Subject: Load-carrying exoskeleton for our plant crews

We run a smelter and its stores. Our fitters carry valves, pump parts and tool boxes through places that no truck reaches. We want a load-carrying exoskeleton with a winch on its back. Its limbs are unpowered, and the load must go to the ground instead of through the wearer. We need 100 a year.

It must lift 60 kg (590 N) through 1,000 mm at 0.15 m/s or more, and refuse heavier loads. Our chargers suit 24 V, and the drive may draw its power from a motor of 200 W. One charge should last an 8-hour shift with 150 full lifts. If power fails, the load must stay up, and somebody must be able to let it down. Either hand, or a colleague, must be able to stop it.

The whole machine should weigh 22 kg. It has to pass 600 mm walkways and hang in a locker 2,000 mm high. Crews share machines, so one person must reset its lengths without tools. In boots, our people's hips are 900 to 1,000 mm above the floor and their knees 510 to 560 mm. Their backs differ by 80 mm. Boot heels are up to 95 mm wide.

Wearers climb, squat and side-step: hips 100 degrees forward, 15 back and 20 outward, knees 110, ankles 25 each way. Between jobs they walk without a load, and nothing should then resist them or stick out in front.

The air is dusty and damp, 0 to 40 °C, with splashes but no hosing. Our own fitters do all repairs with metric hand tools, so bearings, screws and clips must be ISO or DIN sizes.

We understand that you have the usual equipment shop, with sewing, welding, machining, sheet metal, printing and assembly, and suppliers for castings, forgings, mouldings, composites, springs, coatings and electronics.

---

**1. What 60 kg does to a standing frame**

Two ropes share the load: 60 × 9.81 / 2 = 294 N each. They hang 235 mm ahead of the hip axis, so the load tips the frame forward with 590 N × 0.235 m = 139 N m, or 146 at the longest back setting. During a step one leg carries 590 N plus about 190 N of frame. These cases, and a deep squat with the load on, size the structure.

The load path is ropes, booms, crossbar, two spine members, pelvis, hips, legs and sole plates. A backpack frame resting on shoulders and belt would be lighter, but would put the whole 590 N on the wearer.

**2. One drum for two ropes**

A winch in each boom would need two motors, two brakes and a control that keeps the hooks level. One drum winds both ropes by the same length, and their sideways pulls largely cancel.

- Torque: 590 N × 28 mm = 16.5 N m, or about 17.6 N m with sheave losses. A 200 W motor at 3,000 rpm gives 0.64 N m × 50 × 0.7 = 22 N m.
- Speed: 60 rpm × π × 56 mm = 0.176 m/s.
- Length: 1,000 mm takes 5.7 turns. At 2.7 mm pitch that is only 15 mm of drum for each rope, so a single grooved layer fits and the ropes never climb over each other.

The 2.5 mm ropes run over acetal sheaves of 40 mm pitch diameter, 16 times the rope. Each passes a sheave on a load cell, which lets the controller refuse an overload, then one on the boom pivot and one in the tip.

**3. A load that stays up without power**

A spring-applied brake sits on the motor, where the gearbox cuts the load to 16.5 / 50 = 0.33 N m. A knob under the cover releases it by hand, and the motor then brakes the fall through a resistor. Stop buttons on the crossbar and on each grip drop both brake and motor relay. A magnet in the grip ends the lift. A roller switch on the rope wraps ends the descent with two dead turns left. It senses the rope itself, so a hand release cannot upset it.

**4. Booms that fold away**

Each boom is a 6061 channel on a 10 mm pin. The rope returns over the pivot sheave, so the moment is 294 N × 308 mm = 91 N m at most. An 8 mm index pin, 46 mm from the pivot, holds it with 2.0 kN and is supported on both sides of the index sector. There are four settings: 30 degrees up, level, 25 down and folded at 100 down. A friction clamp would need a tool or a large lever, and could creep.

**5. One back for every wearer**

Fixed back sizes would stop crews from sharing. Two 7075 bars therefore slide in welded spine tubes, with seven settings over 90 mm. The left bar guides, with 0.8 mm of side play. The right one has 2.5 mm, so tubes welded up to 1.6 mm too near or too far apart don't jam the pair. The vest slides 64 mm on a linear guide and follows the wearer's back as it bends.

**6. Hips that help but don't take over**

A 650 N gas spring acts 32 mm from each hip axis: 21 N m a side. Balancing the full 139 N m would take about 2.2 kN a side, and with empty hooks those springs would throw the wearer backwards. The small springs are a compromise: upright, the wearer still balances 139 − 42 = 97 N m, or 104 at the longest back setting. A finger lever lifts a pawl off the spring's rocker, and the leg then swings freely.

**7. Legs that stand by themselves**

A hand-operated knee lock could be forgotten on a stair. Instead the knee pin lies 23 mm behind the leg tube's centre line. The line from hip to ankle passes 16 mm ahead of it, so 780 N × 16 mm = 12 N m keeps the loaded knee straight against a metal stop. Past about 4 degrees of bend that line crosses the pin, and the wearer's own leg must hold the load.

Sliders of 44.5 × 14.5 mm run in tubes with a 45 × 15 mm bore. An 8 mm peg drops into one of seven holes, mostly 12.5 mm apart. It carries 780 N / 50 mm² = 16 MPa in shear, and the load draws its latch shut.

**8. Wires across moving joints**

The leads leave the back plate in a slack loop at each boom pivot and run beside the rope in a printed liner. The grip's lead goes on down a coiled cord. The legs have no wiring.

**9. Making a hundred a year**

- Joint bodies: milled 7075 and 6061. Casting or forging tools for so many different shapes are hard to justify at 100 to 200 of each. Pockets get corner radii that a cutter can reach.
- Back frame: sawn 6061 tube and laser-cut 5052 sheet, welded on mandrels. The spine tubes are drilled afterwards, so that weld shrinkage doesn't move the holes.
- Pelvic tubes: bent S355, 22 × 3 mm. They are bonded into the hip housings in a fixture, then drilled and reamed together.
- Pivot pins: turned 420 stainless, hardened and ground. The large hollow hip pins are turned 7075, hard-anodised.
- Cover: vacuum-formed ABS, 2.7 mm, with 12 degrees of draft on its sides.
- Grips, liners, shroud and battery box: nylon powder printing, which allows internal lanes and nut pockets without tools.
- Pads, treads and straps: cut from sheet or webbing, then bonded, sewn or screwed on.
- Bought: gearmotor, battery, load cells, gas springs, plungers, guide, ropes, hooks, buckles, and standard bearings, bushes, clips and screws.

**10. Assembly and service**

1. Weld, drill and paint the back frame; fit shoulder blocks and vest guide.
2. Build the winch aside and screw it in; add load cells with their sheaves, and panel parts.
3. Slide in the pelvic beam; fit its stop bolts and plungers.
4. Pin on the booms, reeve the ropes from the grips and clamp them in the drum.
5. Fit shroud, board, cover and battery.
6. Slide in the hips, tighten their collars, and pin on the legs.
7. Add belt and vest; calibrate and proof-load.

For repairs, the leg and boom pivots come apart at an E-clip, and the hip's main pivot at six screws, once its gas spring is unscrewed from the rocker. The ropes are reached by removing cover, board and shroud.

Rivets would need a rivet tool, so M4 screws hold the straps and pads. The instep straps have lock nuts, because their hoop is only 2 mm thick. The belt's screws run in threads in its 4 mm plates, and the cuffs' in their 6 mm bands, which leaves no nuts to hold there.

Worn bushes are sawn through from inside and picked out. An M6 screw with sleeves, supplied with the machines, draws new ones in: 5 N m / (0.2 × 6 mm) = 4.2 kN, against an estimated 2 kN for the tightest. Bush lengths follow ISO 3547 except at the hips, so the ankle's roll pin has two of 10 mm instead of one of 20.

**11. Check against the brief**

- Load to the ground: missed in part. The legs carry its weight only while the knees are straight, and the wearer balances most of its forward moment.
- 60 kg: met by the winch, 17.6 N m needed against 22. The structure is to be proof-tested. I estimate 170 MPa in the pelvic tubes on one leg, and 172 MPa on the hip stop in a deep squat. Each loaded step repeats the 170 MPa, so fatigue at the tubes' collars has to be worked out before release.
- 1,000 mm: the drum holds it; the point where the upper sensor trips is to be tested.
- 0.15 m/s: met, 0.176.
- 24 V, 200 W: met. Lifting takes 17.6 N m × 6.28 rad/s / 0.7 = 158 W of the 24 V motor's 200.
- 150 lifts: to be tested. About 0.3 Wh a lift gives 45 Wh, and electronics at 10 W for 8 hours add 80, from a 175 Wh pack.
- Overload refusal, holding and hand lowering: provided, to be tested.
- Stops for either hand and a colleague: met, three buttons.
- 22 kg: missed. The parts add up to an estimated 23.5 kg.
- 600 mm walkway: met, 518 mm, or 566 at the widest hip setting.
- 2,000 mm locker: met, about 1,905 mm at full length.
- Wearers: met. Knee 498 to 574 mm, hip 875 to 1,028, back range 90, all reset without tools. Only the hip width needs a hex key and a spanner.
- Boots: met, 110 mm inside the heel hoop and 105.6 between its screw heads.
- Joint angles: met. Hip 115 forward, 20 back and 25 out; knee 125; ankle 30.
- Free walking: springs disengage and booms fold; to be tested on wearers.
- Dust, splashes and 0 to 40 °C: to be tested. The cover sheds water but isn't sealed.
- Standard spares: missed in part. Screws, clips, rolling bearings and the other plain bushes have ISO or DIN sizes, but the hips' flanged bushes are catalogue items.
- Repair with hand tools: met. Straps are screwed on, the seat straps by the lugs they are sewn to, bushes are drawn in with a screw, and a worn latch peg is changed with its lever.

Three weak spots remain in use. On stairs and in a squat the frame's knees fold, and the wearer's legs must hold the load. The wearer balances most of the forward moment. With the hip at 900 mm and the booms level, the hooks stop about 300 mm above the floor, so low loads need a sling, or bent knees that throw the load on the wearer.

**12. What to do next**

The model that follows has none of these changes yet. The first two, and the fatigue check of the pelvic tubes, hold up its release.

1. Knees: add a brake that, with a load on the ropes and weight on the sole, stops the knee from bending further at any angle but lets it straighten. How it yields in a loaded squat and on the way downstairs has to be worked out, and the plant asked whether wearers may raise the load from a squat or upstairs with their own legs, which no brake does for them.
2. Hips and ankles: replace the gas springs by supports that stiffen with the ropes' pull, and lengthen the sole plates to take the moment. Forces, added weight and the wearer's balance have to be worked out.
3. Spares: work out a hip pivot for bushes in ISO 3547 sizes. With a 35 mm bore the shortest flanged ones are 16 mm long, 2 of them flange, so a pair needs a 28 mm eye, and this one has 17.8.
4. Weight: ask the plant whether 23.5 kg, plus what steps 1 and 2 add, is acceptable.
5. Low loads: ask the plant how low its loads lie. With the hip at 1,000 mm and the longest back, level booms leave the hooks about 475 mm up. To reach the floor, the drum must become longer, by 475 / 176 = 2.7 turns for each rope, and the coiled cords, which draw out to 1,400 mm, must reach about 1,520.

design.py (build123d, millimetres) builds the pieces and their assembly, and ends with product, the parts list, where each made piece names the folder of its shop programs. Its other words: bodies: what moves as one, the first standing still; joins: how the copies of a body hold; joints: a tree, each at 0 in the pose drawn; stops: copies that meet at the end of a range; loops: pins that close a linkage; couples: gears, screws, belts and cables; springs: their two ends; cables: drawn only; order: each copy with the way it comes from, and how far; show: about six seconds of the product at work; stands: false if it is held, hung or bolted down; slings: cloth or cord fast to two bodies; carries: the load of its use; yearly: how many are made in a year; spec: the ratings, loads, sizes and flows of such a product; drives: what moves each axis; tools: tool points with their payload. Part 1 of 4:

FILE: design.py
"""Load-carrying exoskeleton with a back winch, rated 60 kg. x is the wearer's left, -y forward, z up."""
from contextlib import contextmanager
from math import acos, asin, atan2, cos, degrees, dist, hypot, radians, sin, tan

from build123d import *


# ---- Legs. Limb pieces lie with X rearward, Y up and Z outward, as on the left side.
LEG_X, LEG_LEAN, LEG_AHEAD = 236, 2.5, 14  # the tubes stand ahead of the hip axis
THIGH, SHANK, ANKLE_HEIGHT = 390, 440, 70
HIP_Z = ANKLE_HEIGHT + (THIGH + SHANK) * cos(radians(LEG_LEAN)) + LEG_AHEAD * sin(radians(LEG_LEAN))
HIP_RANGE, SWING_RANGE, KNEE_RANGE, ANKLE_RANGE, ROLL_RANGE = (-20, 115), (-10, 25), (0, 125), (-30, 30), (-15, 15)
SWING_DROP, SWING_STOP, SWING_TONGUE, HEAD_DROP = 50, 13, 34, 17
NOSE_RELIEF, EYE_RELIEF, EYE_FLATS = 0.5, 1.5, (22, 9)  # the noses run clear between their stops; the eye's long flat stops the bent hip
TUBE_W, TUBE_T, TUBE_L, TUBE_WALL, TUBE_R = 50, 20, 186, 2.5, 1
PLUG_W, PLUG_T, PLUG_L, PLUG_SCREWS, LEAD_IN = 44.7, 14.7, 36, (9, 27), 0.8
SLIDER_W, SLIDER_T, SLIDER_IN = 44.5, 14.5, 134
CHANNEL_W, CHANNEL_DEPTH, CHANNEL_END, CHANNEL_NECK, RECESS_Y, RECESS_DEPTH = 32, 3.5, -44, 8, -30, 6
LENGTH_PITCH, LENGTH_RANGE, PEG_PLAY = 12.5, (-16, 64), 0.15
TICKS, TICK_L, TICK_BALL, TICK_DEPTH = [k * LENGTH_PITCH for k in range(-3, 5)] + [LENGTH_RANGE[1]], 20, 1.5, 0.2  # the length scale, in round grooves 1 wide, read at the tube's mouth
LATCH_PIVOT, LATCH_OPEN, LATCH_EAR, LATCH_GAP, LATCH_PROUD, LATCH_ROUND, PEG_Y, STOP_Y = (13, 0), 12, 6, 2.5, 8.5, 5, 51, 100
LATCH_SPRINGS, LATCH_SEAT, LATCH_T = [((k - 1.5) * 9, 4.5) for k in range(4)], (7.5, 4.7), 6.5
PEG_D, PEG_IN, PEG_COLLAR, PEG_HEAD, PEG_WAY = 8, 6.5, (13, 2.3), 10, 14.5
LATCH_GUARD_T, LATCH_GUARD_OFF, LATCH_GUARD_RAMP = 2.5, 9, (-2, 18)
LATCH_PLAY, PIVOT_DOG, PEG_SEAT, DOWEL_SEAT, FINISHING_T = 0.4, (3.5, 2.5), 7.96, 5.97, 2.5
KNEE_BACK, KNEE_DROP, KNEE_T, KNEE_SLOT, KNEE_FLOOR, KNEE_HOLES = 23, 55, 28, 16.8, 15, ((-54, 5), (-30, -33))
KNEE_TOE, KNEE_BUTT, BUMPER_SQUEEZE = (-9, 6), (32, 14), 0.4  # the toe's sole stops the straight knee on the fork's floor
KNEE_UNDERCUT = (1, 36)  # depth and end of the slider's relief for the edge of the fork's floor
THIGH_END = SWING_DROP + HEAD_DROP + TUBE_L
SHANK_END = THIGH + KNEE_DROP + TUBE_L
ANKLE_WEB, ANKLE_STOP, ANKLE_CHEEK, ANKLE_BOLTS, ANKLE_SCREW = 3.5, 16, 3, ((-9, 47), (9, 47)), (0, 28)
ROLL_DROP, ROLL_STOP, CLEVIS_GAP, CLEVIS_L, CLEVIS_SCREW = 44, 10, 20.6, 35, 11
FOOT_X, TREAD_T, SOLE_T, HOOP_R, HOOP_T = 151, 3, 4, 55, 2
CLEVIS_X = LEG_X - ANKLE_WEB / 2 - FOOT_X
INSTEP_AT, INSTEP_SCREWS, INSTEP_LEAN, INSTEP_RISE, INSTEP_PAD = (2, 52), (-10, 3), 30, 14, 5
CUFF_X, CUFF_R, CUFF_DROP, CUFF_H, CUFF_BAND_T, CUFF_PAD, CUFF_STRAP = 108, 100, 46, 42, 6, 5, (31, 56)
CUFF_SCREWS = [(x, y) for x in (-26.5, 26.5) for y in (-12, 12)]
CUFF_HOLES = ((38, -10), (38, 10))  # along the band's straight
CUFF_PAD_SCREWS, CUFF_PRESSED = [(angle, z) for angle in (-96.5, -83.5) for z in (-13, 13)], 2  # their washers press the pad's mesh down to the last

# ---- Hips. Housing pieces lie with X up the pelvic tubes.
PELVIS_X, PELVIS_SLOPE, PELVIS_D, PELVIS_WALL, PELVIS_BEND, PELVIS_GAP = 220, 43, 22, 3, 55, 80
PELVIS_REACH = {"lower": 266, "upper": 283}
PELVIS_END, PELVIS_BOLT, PELVIS_INDEX, SLEEVE_D, SLEEVE_L = 4, 16, 12, 28, 190
SOCKET_D, SLEEVE_BORE, SLEEVE_MIDDLE, SLEEVE_LOCK = 22.25, 22.25, 30, 215  # the last is the angle of the lock screws in the spine bars
SLEEVE_FLARE, SLEEVE_SLIT, COLLAR_D, COLLAR_W, COLLAR_SCREW = (0.5, 2), (3, 26), 36, 12, (-22, 8)
HIP_OFFSET, HOUSING_T, HOUSING_NECK, HOUSING_MOUTH, HOUSING_ROUND, SOCKET_DEPTH, SOCKET_PIN = 7, 26, 30, 160, 12, 35, 145
HOUSING_EDGE = ((HOUSING_NECK, 25), (66, 25, 22), (108, 53, 60), (HOUSING_MOUTH, 53))
WEB_Z, DECK_Z, DECK_W, DECK_END, RAMP, HIP_COVER_T = 7.5, 22, 57, 165, (94, 144), 3
HIP_COVER_END, HIP_COVER_SCREWS = 257, ((159, -18), (159, 18))
EYE_T, EYE_R, TANG_W, TANG_END, TANG_BOLTS, TANG_SEATS, TANG_FLAT = 17.8, 27, 22, 66, (40, 57), (16, -22), 23.5
HIP_PIN_D, HIP_SCREW_R, CRANK_T, CRANK_R, CRANK_ANGLE, CRANK_BOSS = 35, 13, 6, 66, 204, (21, 11)
GAS_STROKE, GAS_DEAD, GAS_FITTING, GAS_EYE, GAS_STUD = 115, 45, 12, 10, 6  # a stock 8/18 spring is two strokes and 45 long, without fittings
GAS_BASE, GAS_PRELOAD, CUP_W, CUP_ROUND, TRUNNION_D = -17, 1, 22, 8, 12  # base, gland and length count from the crank pin
GAS_GLAND = GAS_BASE + GAS_STROKE + GAS_DEAD
GAS_LENGTH = GAS_GLAND + GAS_STROKE + GAS_FITTING - GAS_PRELOAD
GAS_X = LEG_X + 1.1 + CUP_W / 2
ROCKER_AT, ROCKER_R, ROCKER_T, ROCKER_STOP, ROCKER_RANGE = (235, 0), 90, 8, 18, (-4.7, 83.8)
SELECTOR_AT, SELECTOR_ANGLE, SELECTOR_TURN = (185, -15), 45, 45  # upright is engaged, forward is free
PAWL_L, PAWL_W, PAWL_ANGLE, PAWL_TAIL, PAWL_SHAFT, PAWL_FREE = 20, 9, 55, 13, 7.94, -6  # the last is the hip angle that frees it
TOGGLE_LUG, TOGGLE_LUG_Z, TOGGLE_POST, TOGGLE_HOLE = (-7.5, 19), 18, (156.5, 5.3), 1.6  # on the pawl and in the housing
TOGGLE_WIRE, TOGGLE_R, TOGGLE_PITCH, TOGGLE_LEG, TOGGLE_BEND, TOGGLE_HOOK, TOGGLE_Z = 1.2, 4, 1.25, 13, 1.5, 5.5, 14.6
LUG_ROW, LUG_PITCH, LUG_ANGLE, LUG_SLOT, LUG_T = (21, -7), 10, -68, (39, -82), 4
BELT_Z, BELT_X, BELT_PAD, BELT_PLATE_T, BELT_SCREWS = 982, 201, 5, 4, (78, 154)
BELT_FRONT, BELT_REAR = (-135, 93), (115, 86)  # y, corner radius
BELT_STRAP_SCREWS, WASHER_SEAT = [(y, z) for y in (-17, 17) for z in (-18, 18)], 12.4
SEAT_Y, WEBBING_T = 86, 2

# ---- Back. Its frame starts at the lower pelvic sleeve: x across, y rearward, z up the spine.
BACK_LEAN, SPINE_X, SPINE_W, SPINE_D, SPINE_FOOT, SPINE_BAR_TOP, FRAME_WALL = 10, 56, 25, 45, 232, 400, 3
PLATE_Y, PLATE_T, RIB_T = -31, 3, 6  # PLATE_Y is the rear face
PLATE_EDGE = ((84, 228), (130, 385), (232, 484), (232, 527))
SPINE_PLAY, SPINE_FLOAT, SPINE_SLOT = (0.8, 1), 2.5, 10  # a bar's play across and fore and aft, and the floating bar's across
SPINE_Y, PLATE_FRONT, SPINE_BAR_T = PLATE_Y + SPINE_D / 2, PLATE_Y - PLATE_T, SPINE_W - 2 * FRAME_WALL - SPINE_PLAY[0]
BACK_PITCH, BACK_RANGE, LOCK_Z, LOCK_Y, LOCK_BOLT_Y, LOCK_T, LOCK_SLEEVE_D = 15, (-15, 75), 246, -17, 1, 17, 8
BAR, BAR_R, BAR_HALF, BAR_LEAN, BAR_FOOT, BAR_SCREWS = 50, 2, 202, 25, 535, ((184, -12), (184, 12))
BAR_PARTS = {"Load lamp": -91, "Main switch": -54, "Charging socket": 43, "Stop button": 80}
PANEL_THREADS = {"Load lamp": (12, 0.75), "Main switch": (16, 1), "Charging socket": (12, 0.75), "Stop button": (16, 1)}
BAR_PORT, PANEL_DEPTH = (68, -6), 20  # wire ways in the rear wall
HANDLE_D, HANDLE_WALL, HANDLE_FOOT, HANDLE_RISE, HANDLE_ANGLE, HANDLE_BEND, HANDLE_IN = 22, 2, 150, 84, 65, 66, 8
HEAD_PAD, HEAD_PAD_SCREW = (226, 52, 4), (84, -8)
SLIDE_Z, SLIDE_TRAVEL, RAIL_L, RAIL_PITCH, CARRIAGE_L, GUIDE_H = 335, 32, 108, 40, 46, 14
SLIDE_BOX, SLIDE_SCREWS = (130, 184, 10), [(x, y) for x in (-33, 33) for y in (-80, 80)]
CARRIAGE_SCREWS, CARRIAGE_THREAD = [(x, y) for x in (-14, 14) for y in (-7.5, 7.5)], 3.6  # wide size 12 miniature guide, MGW12C
COVER_WALL, COVER_R, COVER_DRAFT, COVER_Y, BOSS_W, BOSS_H, BOSS_DRAFT = 2.7, 9, 12, 84, 34, 42, 4
COVER_FACETS = [((0, 338), (0, 1, -0.46)), ((0, 427), (0, 1, 0)), ((0, 427), (0, 1, 0.36)), *(((s * 150, 427), (s * 0.3, 1, 0.39)) for s in (1, -1))]
COVER_TRIM = ((40, 220), (40, 245, 9), (76, 245, 3), (76, 260, 9), (240, 260), (240, 512), (210, 512, 9), (210, 530, 3), (135, 556, 20))
COVER_LUG, COVER_SCREW, HATCH_SCREW = (18, 12, 25), 11, 77
BATTERY, BATTERY_Z, BATTERY_SOCKET, RIBBON_T = (136, 43, 71), 382.5, (53, 20), 0.3

# ---- Winch and electrics
WINCH_Y, MOUNT_Z, MOUNT_T, DRUM_Z, BEARING_PLATE_Z, MOUNT_SCREW, MOUNT_REAR = 8, 436, 10, 477, 503.5, 30, 28
ROPE_D, DRUM_PITCH_R, DRUM_HALF, ROPE_RANGE, RATIO = 2.5, 28, 26, (-240, 760), 50
GROOVE_ROOT, GROOVE_ANGLE, GROOVE_PITCH, GROOVE_DEPTH, RUN_OUT, ANCHOR_Z, ANCHOR_ANGLE, CLAMP_R = 1.4, 60, 2.7, 0.9, 2, 22.4, 135, 13
DRUM_CHAMFER = 1  # at both ends and both flanks of the run-out, to below the groove's root
SHEAVE_R, SHEAVE_RIM, SHEAVE_W, SHEAVE_ROOT = 20, 22.5, 11, 1.5
KEEPER_R, KEEPER_ANGLES, KEEPER_D, KEEPER_THREAD, KEY_W, KEYWAY_TO, SHROUD_SCREW = 33, (-20, 180, 250), 6.5, 11, 4, 7.8, 7
DRUM_JOURNAL, DRUM_SEAT, AXLE_D, SHEAVE_SEAT = 20.008, 31.985, 10.006, 18.93  # bearing fits
SHEAVE_LIP = ((9.15, 3.4), (9.15, 3.1), (SHEAVE_SEAT / 2, 2.4))
WRAP_ANGLE, WRAP_Z, WRAP_T, WRAP_BASE, WRAP_SHELF, WRAP_SCREWS = 38, -16.3, 6.4, 46, 3, ((43.5, -2.5), (43.5, -12))  # the lower limit switch
GEARBOX_L, MOTOR_L, BRAKE_L, ENCODER_L, GEARBOX_SCREW_R, RELEASE_R, RELEASE_TURN = 70, 76, 25, 12, 20, 33, 6
CELL_Z, CELL_FACES, CELL_SCREWS, CELL_ANGLE, POST_L, POST_W = DRUM_Z + SHEAVE_R, (6, 16), (73, 92), {1: 0, -1: 15}, 35, 15
GUARD_D, GUARD_L, GUARD_THREAD, GUARD_R, GUARD_ANGLES, HUB_SCREW_Z = 5, 15.5, 9, 26.7, (-80, -20), -19
BOARD, BOARD_Z, STANDOFF_L = (170, 56, 1.6), 460, 30
BOARD_HOLES = [(x, y) for x in (-SPINE_X, SPINE_X) for y in (-23, 12)]
BOARD_PLUGS = {**{name: (BOARD[0] / 2, y) for name, y in (("battery", 19), ("motor", -6), ("brake", -23))},
               **{name: (-BOARD[0] / 2, y) for name, y in (("logger", 11.5), ("air", -1), ("encoder", -17))},
               **{name: (x, BOARD[1] / 2) for name, x in (("left cell", -77), ("left grip", -64), ("left limit", -53), ("stop", 6),
                                                          ("right cell", -28), ("lamp", 20), ("right limit", 32), ("right grip", 43), ("dump", -7),
                                                          ("lower limit", -17))}}
LOGGER_AT, LOGGER_SCREW, SENSOR_AT, SENSOR_ANGLE, SENSOR_SCREW = (106, 444), 20, (179, 456), 44, 11.5

# ---- Booms and grips. Boom pieces start at the pivot.
BOOM_X, BOOM_AT, BOOM_W, BOOM_WALL, BOOM_TOP, BOOM_SHEET, BOOM_L, BOOM_EAR = 218, (-41, 549), 30, 2.5, 58, 292, 334, 16
BOOM_SETTINGS, BOOM_LOCK_R, BOOM_LOCK_ANGLE, BOOM_HEEL = (-100, -25, 0, 30), 46, 135, 10
BOOM_TUBE, LINER_SCREWS, BOOM_HOLES = 80, ((-127, 24), (-200, 30)), {4.5: (-20, 46), 3: (-212, 32)}
BOOM_PORT, PLATE_PORT, BUSH_HOLE = (-78, 30), (170, 522), 12.5  # where the leads pass
ROOT_GUARD_R, ROOT_GUARD_ANGLES, ROPE_LANE, LEAD_WAY = 26.2, (15, 55), 5.5, 54
FORK_W, SHEAVE_SLOT, ROPE_SLOT, CHEEK_SCREWS = 24.4, 12.4, 5, ((15, -15), (5, 3))
SHOULDER_REAR = ((BAR / 2, -BAR / 2, 2), (BAR / 2, 0, 12), (2, BAR / 2, 4))
TIP_SHEAVE, TIP_SCREWS, LIMIT_AT = (-306, 32.5), ((-283, 45), (-256, 45)), (-319, 10.6)
HANGER_AT, HANGER_L, HANGER_WAY, CORD_OFF = (-260, 38), 22, 7.5, 12
ROPE_SWING, ROPE_OUT = 13, 427
GRIP_HEAD, GRIP_PORT, GRIP_SCREWS, GRIP_FACE = 19, (-14, 118), ((-12, 30), (-14, 88), (-12, 143)), ((-24, 160), (-50, 84))
PLUNGER_STROKE, GRIP_MAGNET, FAIRLEAD_Y, FAIRLEAD_R, GRIP_TILT = 12, (8, 16, 130, 145), 151, 4, 60
TERMINAL_POCKET = (9.4, 4.8, 11.8)  # across, floor and roof: the swivel's collar has 1 of end play
PORT_D, PORT_L, PORT_NUT = 12, 11, 18  # the M12 x 1 barrels of stop button and cord elbow, and their nuts across flats

# ---- Vest
VEST_X, VEST_T, VEST_HEM, VEST_ARMPIT, VEST_TOP, VEST_SIDE_SEAM = 160, 4, 1100, 1255, 1538, 45
VEST_FRONT, VEST_FRONT_R, CHEST_SEAM, CHEST_LEAN = -118, 85, 1320, 11
VEST_BACK_R, YOKE_SEAM, YOKE_LEAN, VEST_PLATE_T, VEST_PAD = 50, 375, 14, 3, 10
BAND_W, BAND_HEIGHTS, STRAP_X, STRAP_ANGLE, STRAP_ARCH, BUCKLE_Y, SHOULDER_Y = 30, (1210, 1137), 111, 26, 8, 86, -6
BUCKLES, LOOP_T = {"Cuff": (58, 33, 25), "Vest": (62, 48, 38), "Belt": (84, 58, 50)}, 1.5  # length, width, webbing
LADDER_ENDS, LADDER_BAR, TAIL_GAP, CUFF_BUCKLE = {"Cuff": (-1, 1), "Vest": (-1,), "Belt": (-1, 1)}, 10.5, 0.4, 45
PAD_X, PAD_W, PAD_H, BACK_BOARD_T, BRIDGE = 72, 60, 200, 4, (-60, 30)  # the vest's back pads are centred on the carriage

CUT, KEEP = Mode.SUBTRACT, Mode.INTERSECT
X, Y, Z = Vector(1, 0, 0), Vector(0, 1, 0), Vector(0, 0, 1)
SIDES = {1: "left", -1: "right"}


# ---------------------------------------------------------------- Sketches and features
def polar(r, angle, centre=(0, 0)):
    return centre[0] + r * cos(radians(angle)), centre[1] + r * sin(radians(angle))


def about_y(*half):
    """The corners of an outline that is symmetric about Y, from those of its right half."""
    return [*half, *((-c[0], *c[1:]) for c in reversed(half))]


def about_x(*half):
    return [*half, *((c[0], -c[1], *c[2:]) for c in reversed(half))]


def rectangle(x0, x1, y0, y1, *radius):
    return [(x0, y0, *radius), (x1, y0, *radius), (x1, y1, *radius), (x0, y1, *radius)]


def stop_nose(reach, first, last, *flats, relief=NOSE_RELIEF):
    """A round nose between two flats. A shoulder that swings round it at that reach clears its middle by the relief, and lands on a flat at each end."""
    secant = 1 / cos(radians(last - first) / 2)
    apex = (*polar(reach * secant, (first + last) / 2), reach + relief / (secant - 1))
    return [polar(flats[0], first - 90, polar(reach, first)), apex, polar(flats[-1], last + 90, polar(reach, last))]


def course(corners, closed=False):
    """Lines and arcs through corners (x, y) or (x, y, radius)."""
    points, spans, edges = [Vector(*c[:2]) for c in corners], [], []
    for k, (p, corner) in enumerate(zip(points, corners)):
        if len(corner) == 2:
            spans.append([p])
            continue
        a, b = (points[k - 1] - p).normalized(), (points[(k + 1) % len(points)] - p).normalized()
        r, half = corner[2], radians(a.get_angle(b)) / 2
        spans.append([p + a * (r / tan(half)), p + (a + b).normalized() * (r / sin(half) - r), p + b * (r / tan(half))])
    for span, following in zip(spans, spans[1:] + spans[:closed]):
        if len(span) == 3:
            edges.append(Edge.make_three_point_arc(*span))
        if (following[0] - span[-1]).length > 1e-5:
            edges.append(Edge.make_line(span[-1], following[0]))
    return edges


def arc(r, first, last):
    return [Edge.make_three_point_arc(*(polar(r, angle) for angle in (first, (first + last) / 2, last)))]


def sweep_round(r, first, last, centre=(0, 0)):
    """The corners that carry a course round an arc."""
    half = (last - first) / 2
    return [(*polar(r / cos(radians(half)), first + half, centre), r), polar(r, last, centre)]


def reeved(end, away, out):
    """The corners of a strap's outer face round the ladder lock at a buckle's end: in under the end bar, over the middle bar, and back on itself."""
    turns = ((-2, 0, 2), (-2, LOOP_T + 4, 2), (1.2, LOOP_T + 4, 2), (5.5, TAIL_GAP, 4))
    return [(*tuple(Vector(end) + away * (along - LADDER_BAR) + out * up)[:2], r) for along, up, r in turns]


def outline(corners, on=Plane.XY):
    with BuildSketch(on) as sketch:
        make_face(course(corners, closed=True))
    return sketch.sketch


def slab(corners, z0, z1, mode=Mode.ADD, on=Plane.XY):
    """Extrudes an outline between two levels of a plane."""
    extrude(outline(corners, on.offset(z0)), z1 - z0, dir=on.z_dir, mode=mode)


def disc(d, z0, z1, at=(0, 0), mode=Mode.ADD, on=Plane.XY):
    with Locations(on.location * Pos(*at, (z0 + z1) / 2)):
        Cylinder(d / 2, abs(z1 - z0), mode=mode)


def hexagon(across, z0, z1, mode=Mode.ADD, at=(0, 0)):
    slab([polar(across / 2 / cos(radians(30)), angle, at) for angle in range(0, 360, 60)], z0, z1, mode)


def turned(*profile, mode=Mode.ADD):
    """Revolves (radius, z) corners about Z."""
    revolve(outline(profile, Plane.XZ), Axis.Z, mode=mode)


def ring(bore, d, z0, z1, lead=0, mode=Mode.ADD):
    r = d / 2
    rim = [(r - lead, z0), (r, z0 + lead), (r, z1 - lead), (r - lead, z1)] if lead else [(r, z0), (r, z1)]
    turned((bore / 2, z0), *rim, (bore / 2, z1), mode=mode)


def holes(d, depth, way, mouths, sink=0):
    """Holes whose mouths face that way; sink is the diameter of a 90 degree countersink or lead-in."""
    below = (Align.CENTER, Align.CENTER, Align.MAX)
    with Locations(*(Plane(Vector(mouth), z_dir=way) for mouth in mouths)):
        Cylinder(d / 2, depth, align=below, mode=CUT)
        if sink:
            Cone(d / 2, sink / 2, (sink - d) / 2, align=below, mode=CUT)


def pierce(d, *points):
    with Locations(*points):
        Hole(d / 2)


def level(points, z):
    return [(x, y, z) for x, y in points]


def bent(path, thickness, z0, z1, *trims):
    """Sheet along a path in XY, to its right if thickness is positive. Trims are outlines seen square to their planes."""
    faces = [Face.extrude(edge.translate((0, 0, z0)), (0, 0, z1 - z0)) for edge in path]
    for trim in (t.face() for t in trims):
        view = trim.normal_at()
        prism = Solid.extrude(trim.translate(view * -500), view * 1000)
        faces = [part for face in faces for found in face.intersect(prism) or [] for part in found.faces()]
    add([Solid.thicken(face, -thickness) for face in faces])


def handed(part, side):
    with BuildPart() as piece:
        add(part if side > 0 else part.mirror(Plane.XY))
    return piece.part


# ---------------------------------------------------------------- Frames
def side_frame(x, y, z, angle=0):
    """X rearward and Y up, turned by an angle; Z points to the wearer's left."""
    return Pos(x, y, z) * Plane.YZ.location * Rot(0, 0, angle)


def point(frame, *local):
    return (frame * Pos(*local)).position


def direction(frame, way):
    return point(frame, *way) - frame.position


def seen_from(frame, world):
    return point(frame.inverse(), *world)


def aim(frame, at, way, across=None):
    """A place within a frame, with its Z along way and its X along across."""
    return frame * Plane(Vector(at), x_dir=across, z_dir=way).location


def hip_frame(side):
    return side_frame(side * LEG_X, 0, HIP_Z, LEG_LEAN)


def housing_frame(side):
    return side_frame(side * PELVIS_X, 0, HIP_Z, PELVIS_SLOPE) * Pos(0, -HIP_OFFSET)


PELVIS_ROW = {"lower": -PELVIS_GAP / 2, "upper": PELVIS_GAP / 2}
SLEEVE_AT = {row: point(housing_frame(0), PELVIS_REACH[row], y) for row, y in PELVIS_ROW.items()}
BACK = Pos(SLEEVE_AT["lower"]) * Rot(BACK_LEAN, 0, 0)
PLATE = aim(BACK, (0, PLATE_FRONT, 0), -Y, X)  # on the back plate's front face, Z forward
CROSSBAR = BACK * Pos(0, PLATE_Y, BAR_FOOT) * Rot(-BAR_LEAN, 0, 0) * Pos(0, BAR / 2, BAR / 2)
WINCH = BACK * Pos(0, WINCH_Y, 0)
DRUM = WINCH * Pos(0, 0, DRUM_Z)
WRAP_SEAT = aim(Rot(0, 0, WRAP_ANGLE), (0, 0, DRUM_Z + WRAP_Z - MOUNT_Z), Y, X)  # seen from the gearbox's flange: X away from the drum, Y down it
WRAP_SWITCH = WINCH * Pos(0, 0, MOUNT_Z) * WRAP_SEAT
BOARD_FRAME = aim(BACK, (0, PLATE_Y + SPINE_D + STANDOFF_L, BOARD_Z), Y, -X)
WAIST = Pos(0, VEST_FRONT, CHEST_SEAM)
CHEST = WAIST * Rot(-CHEST_LEAN, 0, 0)
VEST_BACK = BACK * Pos(0, PLATE_FRONT - GUIDE_H - VEST_PLATE_T, YOKE_SEAM)
YOKE = VEST_BACK * Rot(YOKE_LEAN, 0, 0)


def boom_frame(side):
    return side_frame(*point(BACK, side * BOOM_X, *BOOM_AT))


def grip_frame(side):
    return boom_frame(side) * Pos(*TIP_SHEAVE) * Rot(0, 0, ROPE_SWING) * Pos(-SHEAVE_R, -ROPE_OUT)


def cell_frame(side):
    """On the rope that rises to the boom: X toward the drum, Z rearward."""
    x, y = polar(1, CELL_ANGLE[side])
    return aim(BACK, (side * BOOM_X, BOOM_AT[0] + SHEAVE_R, CELL_Z), (side * y, x, 0), (-side * x, y, 0))


def post_frame(side):
    middle = seen_from(BACK, point(cell_frame(side), sum(CELL_SCREWS) / 2, 0, CELL_FACES[0]))
    return aim(BACK, (middle.X, PLATE_Y, CELL_Z), Y, X * -side), middle.Y - PLATE_Y


def lug_frame(side, edge, along):
    """Inside the cover's rim: X outward, Z rearward."""
    start, end = (Vector(side * x, PLATE_Y, z) for x, z in PLATE_EDGE[edge:edge + 2])
    way = (end - start).normalized()
    return aim(BACK, start + way * along, Y, Y.cross(way) * side) * Pos(-COVER_WALL - 0.4, 0)


def cord_foot(side):
    return point(grip_frame(side), *polar(16, 90 - ROPE_SWING, GRIP_PORT), side * (GRIP_HEAD + CORD_OFF))


def hanger_frame(side):
    """On the hanger's pin: -Y toward the grip, Z outward."""
    pivot = boom_frame(side) * Pos(*HANGER_AT)
    return aim(pivot, (0, 0), Z * side, Z.cross(seen_from(pivot, cord_foot(side))) * side)


BAR_END = boom_frame(0).inverse() * CROSSBAR * Plane.YZ.location  # the crossbar's section, seen from the boom pivot
COVER_LUGS = [lug_frame(s, edge, along) for s in SIDES for edge, along in enumerate((95, 56))]
LUG_SEAT = Rot(0, 90 - BOSS_DRAFT, 0) * Pos(-18, 0)
CORD_RUN = seen_from(hanger_frame(1), cord_foot(1)) + Y * HANGER_L
CORD_SEAT = Plane((0, -HANGER_L, 0), X, CORD_RUN)
BOOM_LOCK = polar(BOOM_LOCK_R, BOOM_LOCK_ANGLE)
ROOT_GUARDS = [polar(ROOT_GUARD_R, angle) for angle in ROOT_GUARD_ANGLES]
SLEEVE_DOG = Vector(polar(1, SLEEVE_LOCK + BACK_LEAN - PELVIS_SLOPE))
CRANK_PIN = polar(CRANK_R, CRANK_ANGLE)
GAS_FOOT = polar(CRANK_R, CRANK_ANGLE + LEG_LEAN - PELVIS_SLOPE, (0, HIP_OFFSET))
GAS_SPAN = dist(GAS_FOOT, ROCKER_AT)
ROCKER_ANGLE = degrees(atan2(GAS_FOOT[1] - ROCKER_AT[1], GAS_FOOT[0] - ROCKER_AT[0])
                       - acos((GAS_SPAN**2 + ROCKER_R**2 - GAS_LENGTH**2) / (2 * GAS_SPAN * ROCKER_R)))
GAS_HEAD = polar(ROCKER_R, ROCKER_ANGLE, ROCKER_AT)
ROCKER_SCREW = polar(ROCKER_STOP, 90, ROCKER_AT)
PAWL_STOP_ANGLE = 90 + SELECTOR_TURN + degrees(asin((PAWL_W / 2 + 3) / PAWL_TAIL))
PAWL_STOP = polar(PAWL_TAIL, PAWL_STOP_ANGLE, SELECTOR_AT)
TOGGLE_SPAN = Vector(SELECTOR_AT) + Vector(TOGGLE_LUG) - Vector(TOGGLE_POST)
TOGGLE_SPLAY = degrees(asin(TOGGLE_SPAN.length / 2 / hypot(TOGGLE_LEG, TOGGLE_R)) - atan2(TOGGLE_R, TOGGLE_LEG))
TOGGLE_WIND = 4.5 * 360 - 2 * TOGGLE_SPLAY
LUG_DOWELS, LUG_SCREWS = ([polar(k * LUG_PITCH, LUG_ANGLE, LUG_ROW) for k in pair] for pair in ((0, 3), (1, 2)))
HIP_SCREWS = [polar(HIP_SCREW_R, angle) for angle in range(0, 360, 60)]
GEARBOX_SCREWS = [polar(GEARBOX_SCREW_R, angle) for angle in range(45, 360, 90)]
RAIL_SCREWS = [(0, k * RAIL_PITCH) for k in (0, -1, 1)]
POST_SCREWS = [(x - sum(CELL_SCREWS) / 2, 0) for x in CELL_SCREWS]
GUARDS = about_y(*(polar(GUARD_R, angle, (BOOM_X - SHEAVE_R, CELL_Z)) for angle in GUARD_ANGLES))
KEEPERS = [polar(KEEPER_R, angle) for angle in KEEPER_ANGLES]
ANCHORS = {s: Pos(0, 0, -s * ANCHOR_Z) * Rot(0, 0, ANCHOR_ANGLE + 90 - 90 * s) for s in SIDES}
CLAMP_SEATS = [aim(anchor, (CLAMP_R, -s * 7.3), Y * -s) for s, anchor in ANCHORS.items()]  # the key comes from behind, between the keepers
HUB_SEAT = aim(Pos(), (13.5, 0, HUB_SCREW_Z), X)
SENSOR_SCREWS = [polar(s * SENSOR_SCREW, SENSOR_ANGLE, SENSOR_AT) for s in SIDES]
WINCH_RANGE = [round(length / radians(DRUM_PITCH_R)) for length in ROPE_RANGE]
WINCH_PARKED = WINCH_RANGE[0] + 95
SEAT_SLOT = point(hip_frame(1), *LUG_SLOT)


# ---------------------------------------------------------------- Back frame
def make_back_plate():
    screws = {
        5.5: [(s * MOUNT_SCREW, z + MOUNT_T / 2) for s in SIDES for z in (MOUNT_Z, BEARING_PLATE_Z)]
        + [(point(post_frame(s)[0], *at).X, CELL_Z) for s in SIDES for at in POST_SCREWS],
        4.5: [tuple(seen_from(BACK, point(lug, -COVER_SCREW, 0)))[::2] for lug in COVER_LUGS],
        3.4: about_y(*((LOGGER_AT[0] + s * LOGGER_SCREW, LOGGER_AT[1]) for s in SIDES)) + SENSOR_SCREWS + GUARDS,
        BUSH_HOLE: [SENSOR_AT, *about_y(PLATE_PORT)],
        4: [(x, SLIDE_Z + y) for x, y in RAIL_SCREWS],
        3: [(x, SLIDE_Z + y) for x, y in SLIDE_SCREWS]}
    with BuildPart() as plate:
        slab(about_y(*((*c, 4) for c in PLATE_EDGE), (200, PLATE_EDGE[-1][1]), (195, BAR_FOOT)), -PLATE_T, 0)
        for d, points in screws.items():
            pierce(d, *points)
    return plate.part


def make_back_rib():
    with BuildPart() as rib:
        slab([(66, 366, 2), (201, 505, 3), (194, 522, 3), (66, 412, 2)], -RIB_T / 2, RIB_T / 2)
        pierce(8, (LOGGER_AT[0] + LOGGER_SCREW, LOGGER_AT[1]))  # clears a screw head
    return rib.part


def make_spine_tube():
    with BuildPart() as tube:
        with BuildSketch(Plane.XY.offset(SPINE_FOOT)), Locations((0, SPINE_Y)):
            RectangleRounded(SPINE_W, SPINE_D, TUBE_R)
            Rectangle(SPINE_W - 2 * FRAME_WALL, SPINE_D - 2 * FRAME_WALL, mode=CUT)
        extrude(amount=BAR_FOOT)
        split(bisect_by=Plane((0, PLATE_Y, BAR_FOOT), z_dir=(0, *polar(1, 90 - BAR_LEAN))), keep=Keep.BOTTOM)
        for d, y, z in ((12.2, LOCK_Y, LOCK_Z), (LOCK_SLEEVE_D + 0.1, LOCK_BOLT_Y, LOCK_Z), (18, -18.5, DRUM_Z - 7)):
            holes(d, SPINE_W, X, [(SPINE_W / 2, y, z)])  # plunger, stop sleeve and rope
        holes(3, FRAME_WALL, Y, [(0, PLATE_Y + SPINE_D, BOARD_Z + y) for x, y in BOARD_HOLES if x > 0])
    return tube.part


def make_crossbar():
    with BuildPart() as bar:
        with BuildSketch(Plane.YZ):
            RectangleRounded(BAR, BAR, BAR_R)
            Rectangle(BAR - 2 * FRAME_WALL, BAR - 2 * FRAME_WALL, mode=CUT)
        extrude(amount=BAR_HALF, both=True)
        with BuildSketch(Plane.XY.offset(BAR / 2)), Locations(*about_y((HANDLE_FOOT + 0.7, 0))):
            SlotOverall(26.2, HANDLE_D + 0.2)
        extrude(amount=-FRAME_WALL, mode=CUT)
        for name, x in BAR_PARTS.items():
            holes(PANEL_THREADS[name][0], FRAME_WALL, Z, [(x, 0, BAR / 2)])
        holes(5.5, FRAME_WALL, -Y, [(x, -BAR / 2, z) for x, z in about_y(*BAR_SCREWS)])
        holes(3, FRAME_WALL, -Y, [(x, -BAR / 2, z) for x, z in about_y(HEAD_PAD_SCREW)])
        holes(24, FRAME_WALL, Y, [(x, BAR / 2, z) for x, z in about_y(BAR_PORT)])
    return bar.part


def make_handle():
    corner = (HANDLE_FOOT - HANDLE_RISE / tan(radians(HANDLE_ANGLE)), HANDLE_RISE, HANDLE_BEND)
    path = Wire(course(about_y(polar(HANDLE_IN, -HANDLE_ANGLE, (HANDLE_FOOT, 0)), corner)))
    with BuildPart() as handle:
        with BuildSketch(Plane(path @ 0, z_dir=path % 0)):
            Circle(HANDLE_D / 2)
            Circle(HANDLE_D / 2 - HANDLE_WALL, mode=CUT)
        sweep(path=path)
    return handle.part


def on_bar_end(*corners):
    return [(*tuple(point(BAR_END, *c[:2]))[:2], *c[2:]) for c in corners]


def make_shoulder_block(side):
    """Plugs the crossbar, and carries the boom's pivot, index sector and stops."""
    half, plug, web = BAR / 2, BAR / 2 - FRAME_WALL - 0.15, BOOM_TOP - BOOM_WALL
    raised, folded = 90 - BOOM_SETTINGS[-1], 90 - BOOM_SETTINGS[0]
    heel = polar(BOOM_HEEL, raised + 90)
    end = BAR_HALF - BOOM_X - 32
    with BuildPart() as block:
        with BuildSketch(Plane.XY.offset(-FORK_W / 2)):
            Circle(web - 1.5)
            Polygon((0, 0), polar(90, raised), polar(90, 150), polar(90, 200), polar(90, 250), align=None, mode=KEEP)
        extrude(amount=(FORK_W - SHEAVE_SLOT) / 2)
        faces = (-FORK_W / 2, -SHEAVE_SLOT / 2)
        slab([(0, 0), polar(web - 2, folded - 16), polar(web, folded), (*polar(20, folded + 90, polar(web, folded)), 12),
              polar(web - 2, folded + 50)], BOOM_WALL - FORK_W / 2, faces[1])  # stop flat for the folded boom's web
        slab([(0, 0), polar(web - 1.5, 250), *on_bar_end((-half, -half, 8), *SHOULDER_REAR[:2], (2, half)),
              (*polar(BOOM_TOP, raised, polar(2, raised + 90)), 2), polar(BOOM_TOP, raised, heel), heel], *faces)
        slab(on_bar_end((-2, -half, 2), *SHOULDER_REAR[:2], (2, half), (-2, half - 3, 2)), -SHEAVE_SLOT / 2, SHEAVE_SLOT / 2)
        slab(on_bar_end(*rectangle(-plug, plug, -plug, plug, 3)), end, faces[0])
        chamfer(block.edges().group_by(Axis.Z)[0], LEAD_IN)
        slab(on_bar_end(*rectangle(-13, 19, -19, 19, 7)), end, faces[0] - 3, CUT)
        disc(6, -FORK_W / 2, 0, polar(web - 3, raised, polar(BOOM_HEEL + 3, raised + 90)), CUT)  # corner relief
        holes(10, FORK_W, Z, [(0, 0, faces[1])], 10.8)
        holes(8.1, FORK_W, Z, level([polar(BOOM_LOCK_R, BOOM_LOCK_ANGLE - a) for a in BOOM_SETTINGS], faces[1]), 9)
        pierce(5, *on_bar_end(*CHEEK_SCREWS))
        pierce(DOWEL_SEAT, *ROOT_GUARDS)  # rope guards
        holes(5, 14, direction(BAR_END, -X), [point(BAR_END, -plug, z, x - BOOM_X) for x, z in BAR_SCREWS])
    return handed(block.part, side)


def make_shoulder_cheek():
    half, t = BAR / 2, (FORK_W - SHEAVE_SLOT) / 2
    with BuildPart() as cheek:
        slab(on_bar_end(*SHOULDER_REAR, (-half, half, 8), (-56, -10, 16), (-56, -32, 15),
                        (-32, -32, 16), (-half, -half, 4)), -t / 2, t / 2)
        pierce(10, (0, 0))
        pierce(5.5, *on_bar_end(*CHEEK_SCREWS))
    return cheek.part


def make_head_pad():
    w, h, t = HEAD_PAD
    with BuildPart() as pad:
        slab(about_y((w / 2, 2 - BAR / 2, 20), (w / 2, 2 - BAR / 2 + h, 2)), 0, t)
        pierce(3.4, *about_y(HEAD_PAD_SCREW))
    return pad.part


def make_slide_housing():
    w, h, t = SLIDE_BOX
    end = CARRIAGE_L / 2 + SLIDE_TRAVEL  # the window's ends stop the carriage
    with BuildPart() as housing:
        slab(rectangle(-w / 2, w / 2, -h / 2, h / 2, 5), 0, t)
        slab(rectangle(-24, 24, -end, end, 3.5), 0, t, CUT)
        slab(rectangle(-33, 33, -end - 6, end + 6, 7), t - 1, t, CUT)
        for s in SIDES:
            slab(rectangle(s * 27, s * 62, -73, 73, 7), 0, t - 2.5, CUT)
        holes(3.4, t, Z, level(SLIDE_SCREWS, t), 6.8)
    return housing.part


def make_lock_block():
    with BuildPart() as block:
        slab(about_x((PLATE_Y + 3 - LOCK_Y, 12, 3), (10, 12, 6), (26, 5, 3)), 0, LOCK_T)
        pierce(12, (0, 0))  # M12 x 1 for the plunger
        with Locations((LOCK_BOLT_Y - LOCK_Y, 0, LOCK_T)):
            CounterBoreHole(2.75, 5, 5)
    return block.part


def make_lock_sleeve():
    """Stops the spine bar, and keeps the bolt from crushing the tube"""
    with BuildPart() as sleeve:
        ring(5.2, LOCK_SLEEVE_D, 0, SPINE_W)
    return sleeve.part


def make_spine_bar(floating=False):
    """The left bar guides. The right one floats across, so that the welded tubes may stand 1.6 too near or too far apart"""
    t, upper = SPINE_BAR_T / 2, tuple(seen_from(BACK, SLEEVE_AT["upper"]))[1:]
    front, rear = (SPINE_Y + s * (SPINE_D - 2 * FRAME_WALL - SPINE_PLAY[1]) / 2 for s in (-1, 1))
    nose = upper[0] - 17
    with BuildPart() as bar:
        slab([(18, -18, 18), (18, 22, 40), (rear, 50, 40), (rear, SPINE_BAR_TOP, 3), (front, SPINE_BAR_TOP, 3),
              (front, upper[1] + 32, 20), (nose, upper[1] + 7, 19), (nose, upper[1] - 8, 19), (-14, -18, 18)], -t, t)
        for s in SIDES:
            holes(SLEEVE_D, 2 * t, Z * s, level([(0, 0), upper], s * t), SLEEVE_D + 0.8)
        for centre in ((0, 0), upper):
            disc(5, 0, 26, mode=CUT, on=Plane((*centre, 0), z_dir=(*polar(1, SLEEVE_LOCK), 0)))
        with BuildSketch():
            with Locations(*((LOCK_Y, LOCK_Z + z) for z in range(BACK_RANGE[0], BACK_RANGE[1] + 1, BACK_PITCH))):
                SlotOverall(SPINE_SLOT, 8.2)
            with Locations((LOCK_BOLT_Y, LOCK_Z + sum(BACK_RANGE) / 2)):
                SlotOverall(BACK_RANGE[1] - BACK_RANGE[0] + LOCK_SLEEVE_D, SPINE_SLOT, rotation=90)  # its ends meet the lock sleeve
        extrude(amount=t, both=True, mode=CUT)
        slab(rectangle(front + 6, rear - 6, 334, 392, 7), -t, t, CUT)
        pierce(24, (-11, 39))
        for s in SIDES:
            slab(rectangle(front + 6, rear - 6, 108, 218, 7), s * 2, s * t, CUT)
            if floating:
                blade = rectangle(front - 1, rear + 1, SPINE_FOOT + BACK_RANGE[0] - 10, SPINE_BAR_TOP)
                slab(blade, s * (SPINE_W - 2 * FRAME_WALL - SPINE_FLOAT) / 2, s * t, CUT)
    return bar.part


def make_pelvic_sleeve():
    """Its shoulders space the spine bars; the dog point of a screw in each bar locks and clocks it. Its mouths are flared and slit"""
    r, end, shoulder = SLEEVE_D / 2 - 0.03, SLEEVE_L / 2, SPINE_X - SPINE_BAR_T / 2
    mouth = (SLEEVE_BORE / 2, end - SLEEVE_FLARE[1]), (SLEEVE_BORE / 2 + SLEEVE_FLARE[0], end)
    with BuildPart() as sleeve:
        turned(*about_x(*mouth, (r - 0.5, end), (r, end - 0.5), (r, shoulder), (SLEEVE_MIDDLE / 2, shoulder)))
        with BuildSketch(Plane.ZY), Locations(*about_y((end, 0))):
            SlotOverall(2 * SLEEVE_SLIT[1], SLEEVE_SLIT[0])
        extrude(amount=SLEEVE_D, both=True, mode=CUT)
        holes(5.5, SLEEVE_MIDDLE, X, [(SLEEVE_MIDDLE / 2, 0, s * (PELVIS_BOLT + k * PELVIS_INDEX)) for s in SIDES for k in range(3)])
        holes(PIVOT_DOG[0] + 0.1, 4, SLEEVE_DOG, [SLEEVE_DOG * r + Z * s * SPINE_X for s in SIDES])
    return sleeve.part


def make_sleeve_collar(slit=True):
    """Draws the sleeve's slit mouth shut on the pelvic tube. Its screw at 6 N m holds 60 N m of twist, where a loaded step gives 42."""
    x, y = COLLAR_SCREW
    with BuildPart() as collar:
        disc(COLLAR_D, -COLLAR_W / 2, COLLAR_W / 2)
        slab(about_x((0, y), (x - 6, y, 1.5)), -COLLAR_W / 2, COLLAR_W / 2)
        fillet(collar.edges().filter_by(Axis.Z).filter_by_position(Axis.X, -COLLAR_D / 2, 0), 6.5)
        pierce(SLEEVE_D, (0, 0))
        if slit:
            slab(about_x((0, SLEEVE_SLIT[0] / 2), (-COLLAR_D, SLEEVE_SLIT[0] / 2)), -COLLAR_W, COLLAR_W, CUT)
        holes(5.5, y, Y, [(x, y, 0)])
        holes(5, y, -Y, [(x, -y, 0)])
    return collar.part


# ---------------------------------------------------------------- Winch
def make_winch_mount():
    foot = PLATE_Y - WINCH_Y
    with BuildPart() as mount:
        slab(about_y((40, foot), (40, 12, 10), (20, MOUNT_REAR, 10)), 0, MOUNT_T)
        holes(32, MOUNT_T, -Z, [(0, 0, 0)], 32.8)  # pilot of the size 52 gearbox
        holes(5.5, MOUNT_T, Z, level(GEARBOX_SCREWS, MOUNT_T), 11.2)
        pierce(4.5, *KEEPERS)
        holes(5, 14, -Y, level(about_y((MOUNT_SCREW, foot)), MOUNT_T / 2))
        holes(3, 8, Y, level(about_y((SHROUD_SCREW, MOUNT_REAR)), MOUNT_T / 2))
    return mount.part


def make_bearing_plate():
    foot = PLATE_Y - WINCH_Y
    with BuildPart() as plate:
        slab(about_y((40, foot), (40, 8, 6), (14, 22, 10)), 0, MOUNT_T)
        pierce(28, (0, 0))
        holes(DRUM_SEAT, 7, -Z, [(0, 0, 0)], 32.8)  # seat of the 6804 bearing
        holes(4.5, MOUNT_T, Z, level(KEEPERS, MOUNT_T), 9)
        holes(5, 14, -Y, level(about_y((MOUNT_SCREW, foot)), MOUNT_T / 2))
    return plate.part


DRUM_CORE = DRUM_PITCH_R - ROPE_D / 2
RUN_OUT_R = DRUM_CORE + GROOVE_DEPTH - DRUM_CHAMFER


def drum_blank():
    rim, top, hub = DRUM_CORE + GROOVE_DEPTH, BEARING_PLATE_Z - DRUM_Z, -DRUM_HALF - 3
    barrel = about_x((rim - DRUM_CHAMFER, -DRUM_HALF), (rim, DRUM_CHAMFER - DRUM_HALF))
    with BuildPart() as blank:
        turned((6, hub + 0.5), (6.5, hub), (13, hub), (13, -DRUM_HALF), *barrel, (11.5, DRUM_HALF), (11.5, top),
               (DRUM_JOURNAL / 2, top), (DRUM_JOURNAL / 2, top + 6.5), (9.5, top + 7), (6, top + 7))
    return blank.part

def make_drum():
    """Each rope lies in one layer, 2 dead and 5.7 working turns, in a groove that leads from its anchor to the middle."""
    with BuildPart() as groove:
        section = outline(about_x((DRUM_CORE, GROOVE_ROOT / 2), polar(1.2, GROOVE_ANGLE / 2, (DRUM_CORE, GROOVE_ROOT / 2))), Plane.XZ)
        sweep(section, Edge.make_helix(GROOVE_PITCH, GROOVE_PITCH, DRUM_CORE), is_frenet=True)
    with BuildPart() as drum:
        add(drum_blank())
        turned(*about_x((RUN_OUT_R, RUN_OUT / 2), polar(3, 45, (RUN_OUT_R, RUN_OUT / 2))), mode=CUT)
        for k in range(-2, 8):
            turn = ANCHORS[1] * Pos(0, 0, (k + 0.25) * GROOVE_PITCH) * Rot(0, 0, 90) * groove.part
            add([turn, turn.mirror(Plane.XY).rotate(Axis.Z, 180)], mode=CUT)
        slab(rectangle(0, KEYWAY_TO, -KEY_W / 2, KEY_W / 2), -40, 40, CUT)  # DIN 6885 keyway
        for seat, depth in ((HUB_SEAT, 7), *((seat, 11) for seat in CLAMP_SEATS)):
            disc(4, -depth, 0.5, mode=CUT, on=Plane(seat))
            disc(4.5, 0.5, 20, mode=CUT, on=Plane(seat))
        for anchor in ANCHORS.values():
            holes(3, DRUM_PITCH_R - 9, direction(anchor, X), [point(anchor, DRUM_PITCH_R, 0)])
    return drum.part


def make_drum_shroud():
    """Keeps slack ropes in their grooves and off the winch board. The lower limit switch is set in the slots of its shelf."""
    r, foot, top = KEEPER_R - KEEPER_D / 2, MOUNT_T + 0.3, BEARING_PLATE_Z - MOUNT_Z - 0.3
    leave, middle = 90 + CELL_ANGLE[-1], DRUM_Z - MOUNT_Z
    with BuildPart() as shroud:
        revolve(outline(rectangle(r, r + 2.5, foot, top), Plane.XZ.rotated((0, 0, 8))), Axis.Z, 164)
        slab(rectangle(-12, 12, MOUNT_REAR, MOUNT_REAR + 3), 0, foot + 4)
        slab([(0, 0), polar(50, leave + 3), polar(50, leave + 38)], middle - 1, middle + ANCHOR_Z - 2, CUT)  # the right rope leaves here
        holes(3.4, 3, Y, level(about_y((SHROUD_SCREW, MOUNT_REAR + 3)), MOUNT_T / 2))
        shelf = Plane(WRAP_SEAT).offset(-WRAP_T / 2)
        slab([(r + 1, -20), (r + 1, 7), (WRAP_BASE + 2.5, 2, 2), (WRAP_BASE + 2.5, -16, 2)], -WRAP_SHELF, 0, on=shelf)
        slab(rectangle(0, WRAP_BASE, -9, 4), 0.5, WRAP_T - 0.5, CUT, shelf)
        with BuildSketch(shelf), Locations(*WRAP_SCREWS):
            SlotOverall(4.2, 2.2)
        extrude(amount=-WRAP_SHELF, mode=CUT)
    return shroud.part


def make_rope_keeper():
    length = BEARING_PLATE_Z - MOUNT_Z - MOUNT_T
    with BuildPart() as keeper:
        ring(0, KEEPER_D, 0, length)
        holes(4, KEEPER_THREAD, Z, [(0, 0, length)])
        holes(4, KEEPER_THREAD, -Z, [(0, 0, 0)])
    return keeper.part


def make_sheave():
    """Its groove is 1.5 ropes deep and opens at 90 degrees, for a sideways pull."""
    half, apex = SHEAVE_W / 2, SHEAVE_R - ROPE_D / 2 + SHEAVE_ROOT - hypot(SHEAVE_ROOT, SHEAVE_ROOT)
    groove = [(SHEAVE_RIM, apex - SHEAVE_RIM), (apex, 0, SHEAVE_ROOT), (SHEAVE_RIM, SHEAVE_RIM - apex)]
    with BuildPart() as sheave:
        turned((8, -half), (SHEAVE_RIM, -half), *groove, (SHEAVE_RIM, half),
               (9.8, half), *SHEAVE_LIP, (SHEAVE_SEAT / 2, -2.5), (8, -2.5))  # the 6800 bearing snaps in behind the lip
    return sheave.part


def make_sheave_spacer():
    with BuildPart() as spacer:
        ring(10.1, 12.8, 0, SHEAVE_SLOT / 2 - 2.6)
    return spacer.part


def make_sheave_axle():
    with BuildPart() as axle:
        turned((3.2, -2.4), (4.7, -2.4), (AXLE_D / 2, -2.1), (AXLE_D / 2, 2.5), (6.4, 2.5), (6.4, CELL_FACES[0]), (3.2, CELL_FACES[0]))
    return axle.part


def make_cell_post(side):
    """Sets a load cell so that its sheave lies in line with the rope from the drum."""
    seat = Pos(0, 0, post_frame(side)[1]) * Rot(0, -CELL_ANGLE[side], 0)
    with BuildPart() as post:
        slab(rectangle(-POST_L / 2, POST_L / 2, -POST_W / 2, POST_W / 2), 0, 50)
        split(bisect_by=Plane(seat), keep=Keep.BOTTOM)
        holes(5, 11, direction(seat, Z), [point(seat, *at) for at in POST_SCREWS])
        holes(5, 11, -Z, level(POST_SCREWS, 0))
    return post.part


def make_guard_pin():
    """Keeps a slack rope on the load cell's sheave."""
    with BuildPart() as guard:
        ring(0, GUARD_D, 0, GUARD_L)
        holes(3, GUARD_THREAD, -Z, [(0, 0, 0)])
    return guard.part


def make_winch_board():
    with BuildPart() as board:
        with BuildSketch():
            Rectangle(*BOARD[:2])
        extrude(amount=BOARD[2])
        pierce(3.2, *BOARD_HOLES)
    return board.part


def pack_body(wall=0):
    """The cover's faceted outside with its creases rounded and a boss over each lug, less a wall."""
    with BuildPart() as boss:
        extrude(outline(rectangle(-40, COVER_WALL - wall, wall - BOSS_W / 2, BOSS_W / 2 - wall, COVER_R - wall)), BOSS_H - wall, taper=BOSS_DRAFT)
        fillet(boss.edges().group_by(Axis.Z)[-1], 5.5 - wall)
    with BuildPart() as pack:
        for y in (PLATE_Y - 8, COVER_Y + 5):
            with BuildSketch(Plane.XZ.offset(-y)):
                Polygon(*about_y(*PLATE_EDGE[:3], (PLATE_EDGE[3][0], 600)), align=None)
                offset(amount=(PLATE_Y - y) * tan(radians(COVER_DRAFT)) - COVER_R / cos(radians(COVER_DRAFT)), kind=Kind.INTERSECTION)
        loft(ruled=True)
        for (x, z), normal in COVER_FACETS:
            split(bisect_by=Plane((x, COVER_Y, z), z_dir=normal).offset(-COVER_R), keep=Keep.BOTTOM)
        offset(amount=COVER_R - wall)
        with Locations(*(BACK.inverse() * lug for lug in COVER_LUGS)):
            add(boss.part)
    return pack.part


def make_cover():
    """Sheds and drains water, but isn't sealed."""
    w, h = BATTERY[0] / 2 + 1, BATTERY[2] / 2 + 1
    with BuildPart() as cover:
        add(pack_body())
        add(pack_body(COVER_WALL), mode=CUT)
        slab(about_y(*COVER_TRIM), -COVER_Y, -PLATE_Y - 0.4, KEEP, Plane.XZ)
        slab(rectangle(-w, w, BATTERY_Z - h, BATTERY_Z + h, 5), -COVER_Y, 0, CUT, Plane.XZ)
        holes(4.5, COVER_WALL, Y, [(s * HATCH_SCREW, COVER_Y, BATTERY_Z) for s in SIDES])
        for seat in (BACK.inverse() * lug * LUG_SEAT for lug in COVER_LUGS):
            holes(4.5, COVER_WALL, direction(seat, Z), [point(seat, 0, 0, COVER_WALL)])
        holes(6, 12, -Z, [(x, PLATE_Y + y, PLATE_EDGE[0][1]) for x in range(-24, 25, 12) for y in (10, 26)])  # air for the motor
        holes(12, 16, -Z, [(2 - RELEASE_R, WINCH_Y, PLATE_EDGE[0][1])])  # brake release
    return cover.part


def make_cover_lug():
    length, width, height = COVER_LUG
    with BuildPart() as lug:
        slab(rectangle(-length, 0, -width / 2, width / 2), 0, height)
        split(bisect_by=Plane(LUG_SEAT), keep=Keep.BOTTOM)
        holes(4, 10.5, -Z, [(-COVER_SCREW, 0, 0)])
        holes(4, length, direction(LUG_SEAT, Z), [LUG_SEAT.position])
    return lug.part


def make_battery_box():
    """Hangs behind the cover, which the hatch's screws clamp to it"""
    w, h, top, floor = BATTERY[0] / 2 + 0.5, BATTERY[2] / 2 + 0.5, -COVER_WALL, -BATTERY[1] - 0.8
    with BuildPart() as box:
        slab(rectangle(-w - 2, w + 2, -h - 2, h + 2, 6), floor - 2, top)
        for s in SIDES:
            slab(rectangle(s * w, s * (HATCH_SCREW + 6), -6, 6, 3), top - 12, top)
        slab(rectangle(-w, w, -h, h, 4), floor, top, CUT)
        holes(5, 8, Z, level(about_y((HATCH_SCREW, 0)), top))
        pierce(22, *about_y(BATTERY_SOCKET))  # the plugs pass through
    return box.part


def make_pull_ribbon():
    """Passes behind the battery; its free end draws it out"""
    h, floor = BATTERY[2] / 2 + 0.5, -BATTERY[1] - 0.8
    with BuildPart() as ribbon:
        bent(course([(h, -8), (h, floor, 2), (-h, floor, 2), (-h, -0.05, 2), (20, -0.05)]), RIBBON_T, -12.5, 12.5)
    return ribbon.part


def make_battery_hatch():
    with BuildPart() as hatch:
        with BuildSketch():
            RectangleRounded(2 * HATCH_SCREW + 14, BATTERY[2] + 11, 8)
        extrude(amount=3)
        chamfer(hatch.edges().group_by(Axis.Z)[-1], 1)
        pierce(4.5, *about_y((HATCH_SCREW, 0)))
    return hatch.part


# ---------------------------------------------------------------- Booms and grips
def make_boom(side):
    flank = [(0, 0), polar(BOOM_EAR, 25.6), (-BOOM_HEEL, BOOM_TOP - 7, 7), (-BOOM_HEEL, BOOM_TOP + 1), (-BOOM_SHEET, BOOM_TOP + 1),
            (-BOOM_SHEET, 30), (-58, 10, 40), (-23, -4, 30), polar(BOOM_EAR, -124)]
    with BuildPart() as boom:
        slab(flank, -BOOM_W, BOOM_W)
        disc(2 * BOOM_EAR, -BOOM_W, BOOM_W)
        slab(about_y((BOOM_W / 2, -20), (BOOM_W / 2, BOOM_TOP, 2 * BOOM_WALL)), -20, BOOM_L, KEEP, Plane.ZY)
        slab(about_y((BOOM_W / 2 - BOOM_WALL, -20), (BOOM_W / 2 - BOOM_WALL, BOOM_TOP - BOOM_WALL, BOOM_WALL)), -20, BOOM_L, CUT, Plane.ZY)
        pierce(10.05, (0, 0))
        pierce(4.5, *TIP_SCREWS, *LINER_SCREWS)
        for d, at in BOOM_HOLES.items():
            pierce(d, at)
        holes(BUSH_HOLE, BOOM_WALL, -Z, [(*BOOM_PORT, -BOOM_W / 2)])
        holes(12, BOOM_WALL, Z, [(*BOOM_LOCK, BOOM_W / 2)])  # M12 x 1 for the plunger
        holes(8.1, BOOM_WALL, -Z, [(*BOOM_LOCK, -BOOM_W / 2)])
    return handed(boom.part, side)


def make_boom_tip():
    inner = BOOM_W / 2 - BOOM_WALL - 0.05
    with BuildPart() as tip:
        slab([(-BOOM_SHEET, 30), (-BOOM_SHEET, BOOM_TOP), (-BOOM_L, BOOM_TOP, 6), (-BOOM_L, 23, 8), (-297, 23, 6)], -BOOM_W / 2, BOOM_W / 2)
        slab([(-BOOM_SHEET, 33), (-250, 33, 3), (-250, 52, 3), (-BOOM_SHEET, 52)], -inner, inner)
        slab(rectangle(2.5 - BOOM_L, -230, -SHEAVE_SLOT / 2, SHEAVE_SLOT / 2, 4.4), BOOM_WALL - BOOM_TOP, 0, CUT, Plane.XZ)
        slab(about_y((ROPE_SLOT / 2, 0), (ROPE_SLOT / 2, BOOM_TOP - 3, 2.4)), BOOM_L - 10, BOOM_L, CUT, Plane.ZY)  # for the lowered boom
        holes(10, BOOM_W, Z, [(*TIP_SHEAVE, BOOM_W / 2)], 10.8)
        pierce(4, *TIP_SCREWS)
        pierce(4.1, HANGER_AT)
        for s in SIDES:  # the limit sensor and its lead are potted in the inboard side
            holes(6.1, LEAD_WAY - 21, -Y, [(LIMIT_AT[0], 23, s * LIMIT_AT[1])])
            holes(3, -LIMIT_AT[0] - BOOM_SHEET, X, [(-BOOM_SHEET, LEAD_WAY, s * LIMIT_AT[1])])
    return tip.part


def make_boom_liner():
    """Closes the boom from below. The rope runs between its fins, and the leads outside them"""
    half, rear, front = BOOM_W / 2 - BOOM_WALL - 0.05, -68, -222
    with BuildPart() as liner:
        slab([(rear, 12), (-185, 22), (-208, 17, 8), (front, 17, 3), (front, 27), (rear, 14)], -half, half)
        for s in SIDES:
            slab([(rear, 13), (front, 26), (front, BOOM_TOP - 3), (rear, BOOM_TOP - 3)], s * ROPE_LANE / 2, s * (ROPE_LANE / 2 + 1.4))
        for x, y in LINER_SCREWS:
            slab([(x - 4.6, y - 6), (x + 4.6, y - 6), (x + 4.6, y + 4.6, 4.5), (x - 4.6, y + 4.6, 4.5)], -half, half)
        pierce(3.3, *LINER_SCREWS)
    return liner.part
